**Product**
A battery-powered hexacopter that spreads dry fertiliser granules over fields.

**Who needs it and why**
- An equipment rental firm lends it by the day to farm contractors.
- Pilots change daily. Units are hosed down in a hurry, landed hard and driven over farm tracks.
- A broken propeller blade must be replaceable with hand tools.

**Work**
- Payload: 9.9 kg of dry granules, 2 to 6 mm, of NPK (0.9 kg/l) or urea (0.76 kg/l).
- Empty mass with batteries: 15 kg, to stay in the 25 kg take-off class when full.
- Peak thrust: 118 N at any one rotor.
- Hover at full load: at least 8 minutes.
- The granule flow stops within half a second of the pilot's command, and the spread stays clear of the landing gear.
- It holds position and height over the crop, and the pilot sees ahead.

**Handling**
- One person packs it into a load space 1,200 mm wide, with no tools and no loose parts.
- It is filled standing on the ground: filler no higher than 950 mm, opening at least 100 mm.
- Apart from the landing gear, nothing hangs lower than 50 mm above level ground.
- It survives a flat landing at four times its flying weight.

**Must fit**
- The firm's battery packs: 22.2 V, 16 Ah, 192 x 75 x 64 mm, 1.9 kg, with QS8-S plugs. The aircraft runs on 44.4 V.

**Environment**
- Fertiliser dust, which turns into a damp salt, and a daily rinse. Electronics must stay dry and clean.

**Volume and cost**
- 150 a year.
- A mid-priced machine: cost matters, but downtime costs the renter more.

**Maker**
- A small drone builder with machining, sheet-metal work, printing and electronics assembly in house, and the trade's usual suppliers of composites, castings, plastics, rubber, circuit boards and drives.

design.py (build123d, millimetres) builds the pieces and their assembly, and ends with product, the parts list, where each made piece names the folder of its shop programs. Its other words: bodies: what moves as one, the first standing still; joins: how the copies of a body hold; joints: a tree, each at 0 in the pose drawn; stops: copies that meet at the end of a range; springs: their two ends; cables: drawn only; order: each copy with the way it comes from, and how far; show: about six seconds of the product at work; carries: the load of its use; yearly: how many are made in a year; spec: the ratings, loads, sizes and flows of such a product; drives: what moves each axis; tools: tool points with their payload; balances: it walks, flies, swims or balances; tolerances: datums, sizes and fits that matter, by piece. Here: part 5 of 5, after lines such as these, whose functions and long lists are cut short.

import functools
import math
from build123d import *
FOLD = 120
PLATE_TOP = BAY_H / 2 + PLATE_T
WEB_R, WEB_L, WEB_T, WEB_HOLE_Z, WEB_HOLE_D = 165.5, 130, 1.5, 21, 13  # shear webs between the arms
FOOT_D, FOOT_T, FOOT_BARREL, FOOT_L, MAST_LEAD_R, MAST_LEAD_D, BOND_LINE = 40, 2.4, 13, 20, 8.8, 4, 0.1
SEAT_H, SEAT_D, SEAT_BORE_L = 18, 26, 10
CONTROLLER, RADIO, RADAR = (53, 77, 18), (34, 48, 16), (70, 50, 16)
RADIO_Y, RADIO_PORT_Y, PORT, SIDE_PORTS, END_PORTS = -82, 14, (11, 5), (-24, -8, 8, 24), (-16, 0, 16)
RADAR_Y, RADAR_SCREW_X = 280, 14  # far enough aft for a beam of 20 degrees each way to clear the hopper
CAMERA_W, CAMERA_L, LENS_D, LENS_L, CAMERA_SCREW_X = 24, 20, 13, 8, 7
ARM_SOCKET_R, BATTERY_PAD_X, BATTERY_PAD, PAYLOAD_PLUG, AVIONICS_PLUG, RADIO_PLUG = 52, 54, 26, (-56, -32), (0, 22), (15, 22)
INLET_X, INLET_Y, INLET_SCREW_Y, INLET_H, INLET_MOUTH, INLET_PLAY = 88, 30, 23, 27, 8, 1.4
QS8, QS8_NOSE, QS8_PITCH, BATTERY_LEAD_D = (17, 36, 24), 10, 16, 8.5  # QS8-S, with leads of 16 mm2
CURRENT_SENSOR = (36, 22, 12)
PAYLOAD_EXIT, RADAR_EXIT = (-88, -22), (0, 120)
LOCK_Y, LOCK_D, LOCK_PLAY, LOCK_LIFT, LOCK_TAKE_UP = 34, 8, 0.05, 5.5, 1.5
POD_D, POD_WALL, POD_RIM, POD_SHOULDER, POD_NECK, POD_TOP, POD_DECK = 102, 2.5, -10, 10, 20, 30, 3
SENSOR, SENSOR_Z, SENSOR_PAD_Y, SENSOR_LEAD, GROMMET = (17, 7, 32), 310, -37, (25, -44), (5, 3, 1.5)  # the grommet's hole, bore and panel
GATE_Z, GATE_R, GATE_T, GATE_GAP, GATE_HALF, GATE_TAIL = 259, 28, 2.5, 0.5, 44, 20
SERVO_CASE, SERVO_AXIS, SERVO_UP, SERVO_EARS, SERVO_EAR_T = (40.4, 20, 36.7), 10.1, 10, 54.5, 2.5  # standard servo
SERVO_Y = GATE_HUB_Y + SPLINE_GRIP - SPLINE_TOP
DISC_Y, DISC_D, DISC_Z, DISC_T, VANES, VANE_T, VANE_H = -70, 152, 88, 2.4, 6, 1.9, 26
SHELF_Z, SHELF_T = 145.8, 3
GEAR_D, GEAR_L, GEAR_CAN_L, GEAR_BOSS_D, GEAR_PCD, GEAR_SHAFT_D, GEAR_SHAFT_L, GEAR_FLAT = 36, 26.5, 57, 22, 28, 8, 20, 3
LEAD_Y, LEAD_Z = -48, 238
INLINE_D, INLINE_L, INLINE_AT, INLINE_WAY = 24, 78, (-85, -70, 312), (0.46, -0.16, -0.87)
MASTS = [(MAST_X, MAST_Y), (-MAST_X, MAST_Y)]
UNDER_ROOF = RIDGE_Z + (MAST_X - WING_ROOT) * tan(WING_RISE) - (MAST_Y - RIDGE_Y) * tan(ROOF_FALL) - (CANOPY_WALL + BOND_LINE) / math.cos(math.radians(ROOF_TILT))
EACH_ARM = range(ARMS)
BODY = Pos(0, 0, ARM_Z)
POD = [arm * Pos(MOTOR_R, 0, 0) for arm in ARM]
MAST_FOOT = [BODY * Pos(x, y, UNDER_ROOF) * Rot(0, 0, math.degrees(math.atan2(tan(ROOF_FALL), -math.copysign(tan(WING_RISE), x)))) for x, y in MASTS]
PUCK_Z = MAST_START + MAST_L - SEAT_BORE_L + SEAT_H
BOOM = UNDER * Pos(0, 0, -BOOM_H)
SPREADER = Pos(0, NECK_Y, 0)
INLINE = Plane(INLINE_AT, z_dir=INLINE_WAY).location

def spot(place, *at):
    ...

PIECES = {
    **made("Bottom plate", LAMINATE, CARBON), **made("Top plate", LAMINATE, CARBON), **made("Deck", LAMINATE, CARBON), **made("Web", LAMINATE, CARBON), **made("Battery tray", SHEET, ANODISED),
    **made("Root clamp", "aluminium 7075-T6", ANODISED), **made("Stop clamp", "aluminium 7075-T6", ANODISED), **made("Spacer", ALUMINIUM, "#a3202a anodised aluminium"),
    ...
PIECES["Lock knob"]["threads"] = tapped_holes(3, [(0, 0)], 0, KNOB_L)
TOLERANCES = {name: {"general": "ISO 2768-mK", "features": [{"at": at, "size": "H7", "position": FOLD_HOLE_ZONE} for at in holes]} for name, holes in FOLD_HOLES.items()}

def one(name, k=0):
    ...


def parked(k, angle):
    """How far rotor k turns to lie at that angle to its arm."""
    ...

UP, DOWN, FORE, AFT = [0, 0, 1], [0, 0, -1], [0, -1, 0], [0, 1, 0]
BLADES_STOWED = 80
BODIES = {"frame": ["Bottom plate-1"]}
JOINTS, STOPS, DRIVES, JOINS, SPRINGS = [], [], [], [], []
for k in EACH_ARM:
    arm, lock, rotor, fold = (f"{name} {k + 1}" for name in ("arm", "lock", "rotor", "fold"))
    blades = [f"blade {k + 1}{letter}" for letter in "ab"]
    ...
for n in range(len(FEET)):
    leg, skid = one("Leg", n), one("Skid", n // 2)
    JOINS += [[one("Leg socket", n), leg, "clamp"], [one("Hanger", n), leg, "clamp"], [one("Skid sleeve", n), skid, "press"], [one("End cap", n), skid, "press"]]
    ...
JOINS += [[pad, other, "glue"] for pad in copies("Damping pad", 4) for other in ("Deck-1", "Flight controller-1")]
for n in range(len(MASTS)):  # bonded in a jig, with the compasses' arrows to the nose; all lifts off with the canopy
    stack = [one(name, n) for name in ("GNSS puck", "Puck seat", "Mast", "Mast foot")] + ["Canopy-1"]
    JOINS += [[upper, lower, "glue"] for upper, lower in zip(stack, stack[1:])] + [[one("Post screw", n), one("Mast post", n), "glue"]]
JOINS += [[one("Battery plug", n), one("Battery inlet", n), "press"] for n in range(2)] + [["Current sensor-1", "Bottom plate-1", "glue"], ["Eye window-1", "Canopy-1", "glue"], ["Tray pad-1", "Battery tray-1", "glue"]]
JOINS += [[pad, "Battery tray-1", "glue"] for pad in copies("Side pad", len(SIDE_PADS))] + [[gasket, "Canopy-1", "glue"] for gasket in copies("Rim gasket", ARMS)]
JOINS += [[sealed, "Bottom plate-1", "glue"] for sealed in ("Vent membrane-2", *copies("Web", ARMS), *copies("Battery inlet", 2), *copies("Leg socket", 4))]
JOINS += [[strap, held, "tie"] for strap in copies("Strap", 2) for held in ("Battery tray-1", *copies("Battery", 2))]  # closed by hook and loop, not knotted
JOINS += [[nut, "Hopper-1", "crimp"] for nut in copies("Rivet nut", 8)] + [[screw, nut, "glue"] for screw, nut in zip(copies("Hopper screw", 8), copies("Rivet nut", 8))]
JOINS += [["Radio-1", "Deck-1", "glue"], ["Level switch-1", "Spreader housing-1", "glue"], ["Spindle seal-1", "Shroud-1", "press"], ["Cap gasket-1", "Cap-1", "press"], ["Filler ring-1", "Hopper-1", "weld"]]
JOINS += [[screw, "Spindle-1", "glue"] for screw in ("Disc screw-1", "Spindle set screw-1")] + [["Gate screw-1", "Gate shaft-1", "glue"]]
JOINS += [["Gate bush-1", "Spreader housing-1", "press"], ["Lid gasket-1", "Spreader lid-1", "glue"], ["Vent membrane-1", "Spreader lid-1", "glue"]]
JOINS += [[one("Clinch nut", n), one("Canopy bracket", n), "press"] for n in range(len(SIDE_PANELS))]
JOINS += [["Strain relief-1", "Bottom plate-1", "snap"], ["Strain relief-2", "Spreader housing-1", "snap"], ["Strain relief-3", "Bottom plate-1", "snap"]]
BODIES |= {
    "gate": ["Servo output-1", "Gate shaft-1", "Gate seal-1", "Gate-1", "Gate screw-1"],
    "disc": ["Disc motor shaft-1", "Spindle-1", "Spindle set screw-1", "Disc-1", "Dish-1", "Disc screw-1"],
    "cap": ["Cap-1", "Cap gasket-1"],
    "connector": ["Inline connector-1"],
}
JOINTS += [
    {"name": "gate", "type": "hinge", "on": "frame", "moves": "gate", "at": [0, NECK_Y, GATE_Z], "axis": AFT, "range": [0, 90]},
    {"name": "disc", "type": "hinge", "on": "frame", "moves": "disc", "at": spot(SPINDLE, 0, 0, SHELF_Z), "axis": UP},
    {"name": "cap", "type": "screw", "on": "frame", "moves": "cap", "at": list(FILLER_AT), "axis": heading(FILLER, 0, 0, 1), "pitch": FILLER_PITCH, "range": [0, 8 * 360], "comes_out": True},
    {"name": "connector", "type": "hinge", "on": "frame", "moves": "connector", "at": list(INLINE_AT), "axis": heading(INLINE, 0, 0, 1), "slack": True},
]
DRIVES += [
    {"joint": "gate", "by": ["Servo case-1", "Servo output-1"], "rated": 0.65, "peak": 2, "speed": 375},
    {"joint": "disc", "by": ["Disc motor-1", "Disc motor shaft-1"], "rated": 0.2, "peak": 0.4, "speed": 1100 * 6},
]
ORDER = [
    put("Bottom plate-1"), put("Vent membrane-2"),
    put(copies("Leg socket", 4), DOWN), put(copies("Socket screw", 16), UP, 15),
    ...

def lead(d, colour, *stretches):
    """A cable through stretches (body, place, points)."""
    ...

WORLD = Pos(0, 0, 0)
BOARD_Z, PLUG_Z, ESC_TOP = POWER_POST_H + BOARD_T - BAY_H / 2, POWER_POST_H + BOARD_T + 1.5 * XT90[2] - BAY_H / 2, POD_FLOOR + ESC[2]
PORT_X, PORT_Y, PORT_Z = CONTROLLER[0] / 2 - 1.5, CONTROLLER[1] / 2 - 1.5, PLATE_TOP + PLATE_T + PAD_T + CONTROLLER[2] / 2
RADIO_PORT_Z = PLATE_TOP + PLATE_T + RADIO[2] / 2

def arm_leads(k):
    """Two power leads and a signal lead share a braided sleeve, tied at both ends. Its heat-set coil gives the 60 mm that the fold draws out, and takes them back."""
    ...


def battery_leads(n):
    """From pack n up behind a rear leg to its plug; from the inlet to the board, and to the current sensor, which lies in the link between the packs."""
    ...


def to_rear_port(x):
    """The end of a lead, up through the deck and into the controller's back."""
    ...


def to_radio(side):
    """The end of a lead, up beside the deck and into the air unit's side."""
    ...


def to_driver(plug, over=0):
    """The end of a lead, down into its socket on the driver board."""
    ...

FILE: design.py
def mast_lead(n):
    """Its loop under the roof is long enough to set the canopy aside with the lead plugged in."""
    side, hole = math.copysign(1, MASTS[n][0]), MAST_LEAD_R
    loop = [(128, 72, 66), (150, 40, 54), (150, -20, 50), (115, -52, 50), (80, -35, 52), (48, SIDE_PORTS[1], PORT_Z), (PORT_X, SIDE_PORTS[1], PORT_Z)]
    return lead(MAST_LEAD_D, "black", ("frame", MAST_FOOT[n], [(SEAT_D / 2 + 4, 0, PLATE_TOP + PUCK_Z - UNDER_ROOF), (hole + 3, 0, 70), (hole - 2, 0, 45), (hole, 0, 15), (hole, 0, -12)]),
                ("frame", BODY, [(side * x, y, z) for x, y, z in [(107, 60, 78), *loop]]))

# Rails: 44.4 V from the two packs in series, 85 A in a loaded hover and 240 A for seconds, through QS8 plugs and leads of 16 mm2;
#   from it on the power board 12 V 1.5 A for the avionics, which take 12.5 W, and a 44.4 V payload branch fused at 3 A.
#   The motors' bus has no fuse, since a blown one would drop the aircraft: the flight controller reads the Hall sensor and holds the bus to 240 A, and each speed controller its arm to 70 A.
#   The power board sends both packs' voltages to the flight controller with its 12 V; it lands when either falls below 21 V.
#   On the driver board: 24 V 3 A for the disc motor, fused, and 5 V 2 A for servo, level switch and processor.
# Rotor motors: each its 80 A speed controller; two 12 AWG leads from an XT90 socket, one signal lead from the flight controller, three phase leads on a 90 A plug.
# Disc motor: the driver board's transistor, over a shunt. After half a second above 2.5 A the processor stops it, shuts the gate and reports the jam to the pilot.
# Gate servo and level switch: the driver board's processor. All by the one spreader cable (supply and signal).
# GNSS pucks, radar and current sensor: supply and data from the flight controller. Radio: its own plug on the power board, and a data lead to the flight controller. Camera: supply and video at the radio.
# Stop: the radio's cut command disarms the controllers; the battery plugs isolate.
CABLES = [
    *[cable for k in EACH_ARM for cable in arm_leads(k)], *battery_leads(0), *battery_leads(1), *[mast_lead(n) for n in range(len(MASTS))],
    lead(3, "red", ("frame", BODY, [(*AVIONICS_PLUG, BOARD_Z), (0, 26, 2), (0, 52, 18), *to_rear_port(END_PORTS[1])])),
    lead(1.5, "white", ("frame", BODY, [(x, INLET_Y + QS8_PITCH / 2, z) for x, z in ((INLET_X - QS8[0] / 2, -15), (74, -11.5), (67, -11.5), (62, BOARD_Z))])),  # the voltage between the packs
    lead(3, "grey", ("frame", BODY, [(END_PORTS[0] / 2, INLET_Y + QS8_PITCH / 2 + CURRENT_SENSOR[1] / 2, -28), (-9, 60, -27), (-10, 69, -16), (-11, 66, 10), *to_rear_port(END_PORTS[0])])),
    lead(6, "black", ("frame", BOOM, [(0, RADAR_Y - RADAR[0] / 2, -RADAR[2] / 2), (0, 190, -8), (0, 143, -8), (0, 125.5, -1)]), ("frame", BODY, [(*RADAR_EXIT, -PLATE_TOP - 5), (*RADAR_EXIT, -24)])),
    lead(3, "grey", ("frame", BODY, [(*RADAR_EXIT, -24), (1, 115, -8), (6, 85, 10), *to_rear_port(END_PORTS[2])])),
    lead(3, "grey", ("frame", BODY, [(0, -WEB_R - 13, CAMERA_W / 2), (0, -WEB_R - 10, 18.5), (0, -WEB_R, WEB_HOLE_Z), (10, -100, 22), (24, -72, 20), *to_radio(1)])),
    lead(3, "red", ("frame", BODY, [(*RADIO_PLUG, BOARD_Z), (14, 20, 2), (2, -8, 13), (-20, -44, 17), *to_radio(-1)])),
    lead(2.5, "grey", ("frame", BODY, [(0, RADIO_Y + RADIO[1] / 2 - 1.5, RADIO_PORT_Z), (0, -48, PORT_Z - 2), (END_PORTS[1], -PORT_Y, PORT_Z)])),
    lead(6, "black", ("frame", BODY, [(*PAYLOAD_PLUG, BOARD_Z), (-57, -31, 1), (-73, -27, 15), (-88, -23, -2), (*PAYLOAD_EXIT, -25), (*PAYLOAD_EXIT, -44), (-90, -22, -54), (-107, -18, -72), (-135, -10, -95)]),
         ("frame", WORLD, [(-156, -5, 790), (-176, -5, 700), (-174, -5, 620), (-170, -10, 520), (-141, -38, 425), (-112, -60, 364)]),
         ("connector", INLINE, [(0, 0, -INLINE_L / 2), (0, 0, INLINE_L / 2)]),
         ("frame", SPREADER, [(-64, -14, 259), (-64, -34, 244), (-55, LEAD_Y + 1.5, LEAD_Z + 0.5), (-47, LEAD_Y, LEAD_Z), (-29, LEAD_Y, LEAD_Z)])),
    *[lead(1.5, colour, ("frame", SPREADER, [(-29, LEAD_Y, LEAD_Z + dx / 2), (-24, LEAD_Y - 4, LEAD_Z + dx / 2), (-24 + dx / 2, -64, 242 + dx / 2), (-24 + dx, -78, 244), *to_driver("supply", dx)]))
      for colour, dx in (("red", 3.75), ("black", 1.25), ("white", -1.25), ("yellow", -3.75))],
    *[lead(1.8, colour, ("frame", SPREADER, [(0, DISC_Y + dy, SHELF_Z + GEAR_L + GEAR_CAN_L + 4), (3, DISC_Y + dy, 240), (12, DISC_Y + dy, 243), (21, DISC_Y + dy / 2 - 10, 244), *to_driver("motor", dx)]))
      for colour, dy, dx in (("red", 12, 1.25), ("black", -12, -1.25))],
    *[lead(1.3, colour, ("frame", SPREADER, [(SERVO_AXIS, SERVO_Y - 22, GATE_Z + dx / 2), (18 + dx / 2, SERVO_Y - 24, GATE_Z - 1 + dx / 2), (16 + dx, -94, 250), *to_driver("servo", dx)[1:]]))
      for colour, dx in (("orange", 2.5), ("red", 0), ("brown", -2.5))],
    lead(GROMMET[1], "black", ("frame", SPREADER, [(SENSOR[0] / 2, SENSOR_PAD_Y - SENSOR[1] / 2, SENSOR_Z - 8), (20, -42, 298), (*SENSOR_LEAD, 286), (*SENSOR_LEAD, 272), (*SENSOR_LEAD, 258), (20, -48, 247),
                                                   (2, -55, 245.5), (-8, -70, 245.5), *to_driver("level")])),
]


def spinning(turns):
    return {f"rotor {k + 1}": parked(k, 90) + 360 * turns * (-1) ** k for k in EACH_ARM} | {"disc": 360 * turns}


def all_arms(**values):
    return {f"{name} {k + 1}": value for name, value in values.items() for k in EACH_ARM}


def all_blades(angle):
    return {f"blade {k + 1}{letter}": side * angle for k in EACH_ARM for letter, side in (("a", 1), ("b", -1))}


SHOW = [
    {"move": spinning(2) | {"gate": 90}, "seconds": 1, "steady": True},
    {"move": spinning(6), "seconds": 2, "steady": True},
    {"move": spinning(7) | {"gate": 0}, "seconds": 0.8},
    {"move": all_blades(BLADES_STOWED) | all_arms(lock=LOCK_LIFT), "seconds": 0.6},
    {"move": all_arms(fold=FOLD), "seconds": 1.1},
    {"move": all_arms(fold=0), "seconds": 1},
    {"move": all_blades(0) | all_arms(lock=0), "seconds": 0.5},
]

PAYLOAD_KG, THRUST = 9.9, 118

product = {
    "name": "Agricultural hexacopter with granule spreader",
    "yearly": 150,
    "pieces": PIECES,
    "bodies": BODIES,
    "joins": JOINS,
    "joints": JOINTS,
    "stops": STOPS,
    "springs": SPRINGS,
    "tolerances": TOLERANCES,
    "drives": DRIVES,
    "tools": [{"on": "Hopper-1", "at": [0, -30, 560], "payload_kg": PAYLOAD_KG}],
    "balances": True,
    "carries": [{"on": ["Hopper-1"], "newtons": round(9.81 * PAYLOAD_KG)}],
    "cables": CABLES,
    "order": ORDER,
    "show": SHOW,
    # This build weighs 17.2 kg and takes off at 27 kg, for which its motors and blades are sized; where 25 kg is the limit, it carries 7.8 kg.
    "spec": {"grams": 15000, "volts": 44.4, "loads": [{"on": one("Motor pod", k), "newtons": THRUST, "way": UP, "at": spot(POD[k], 0, 0, POD_TOP)} for k in (0, 1)]},
}
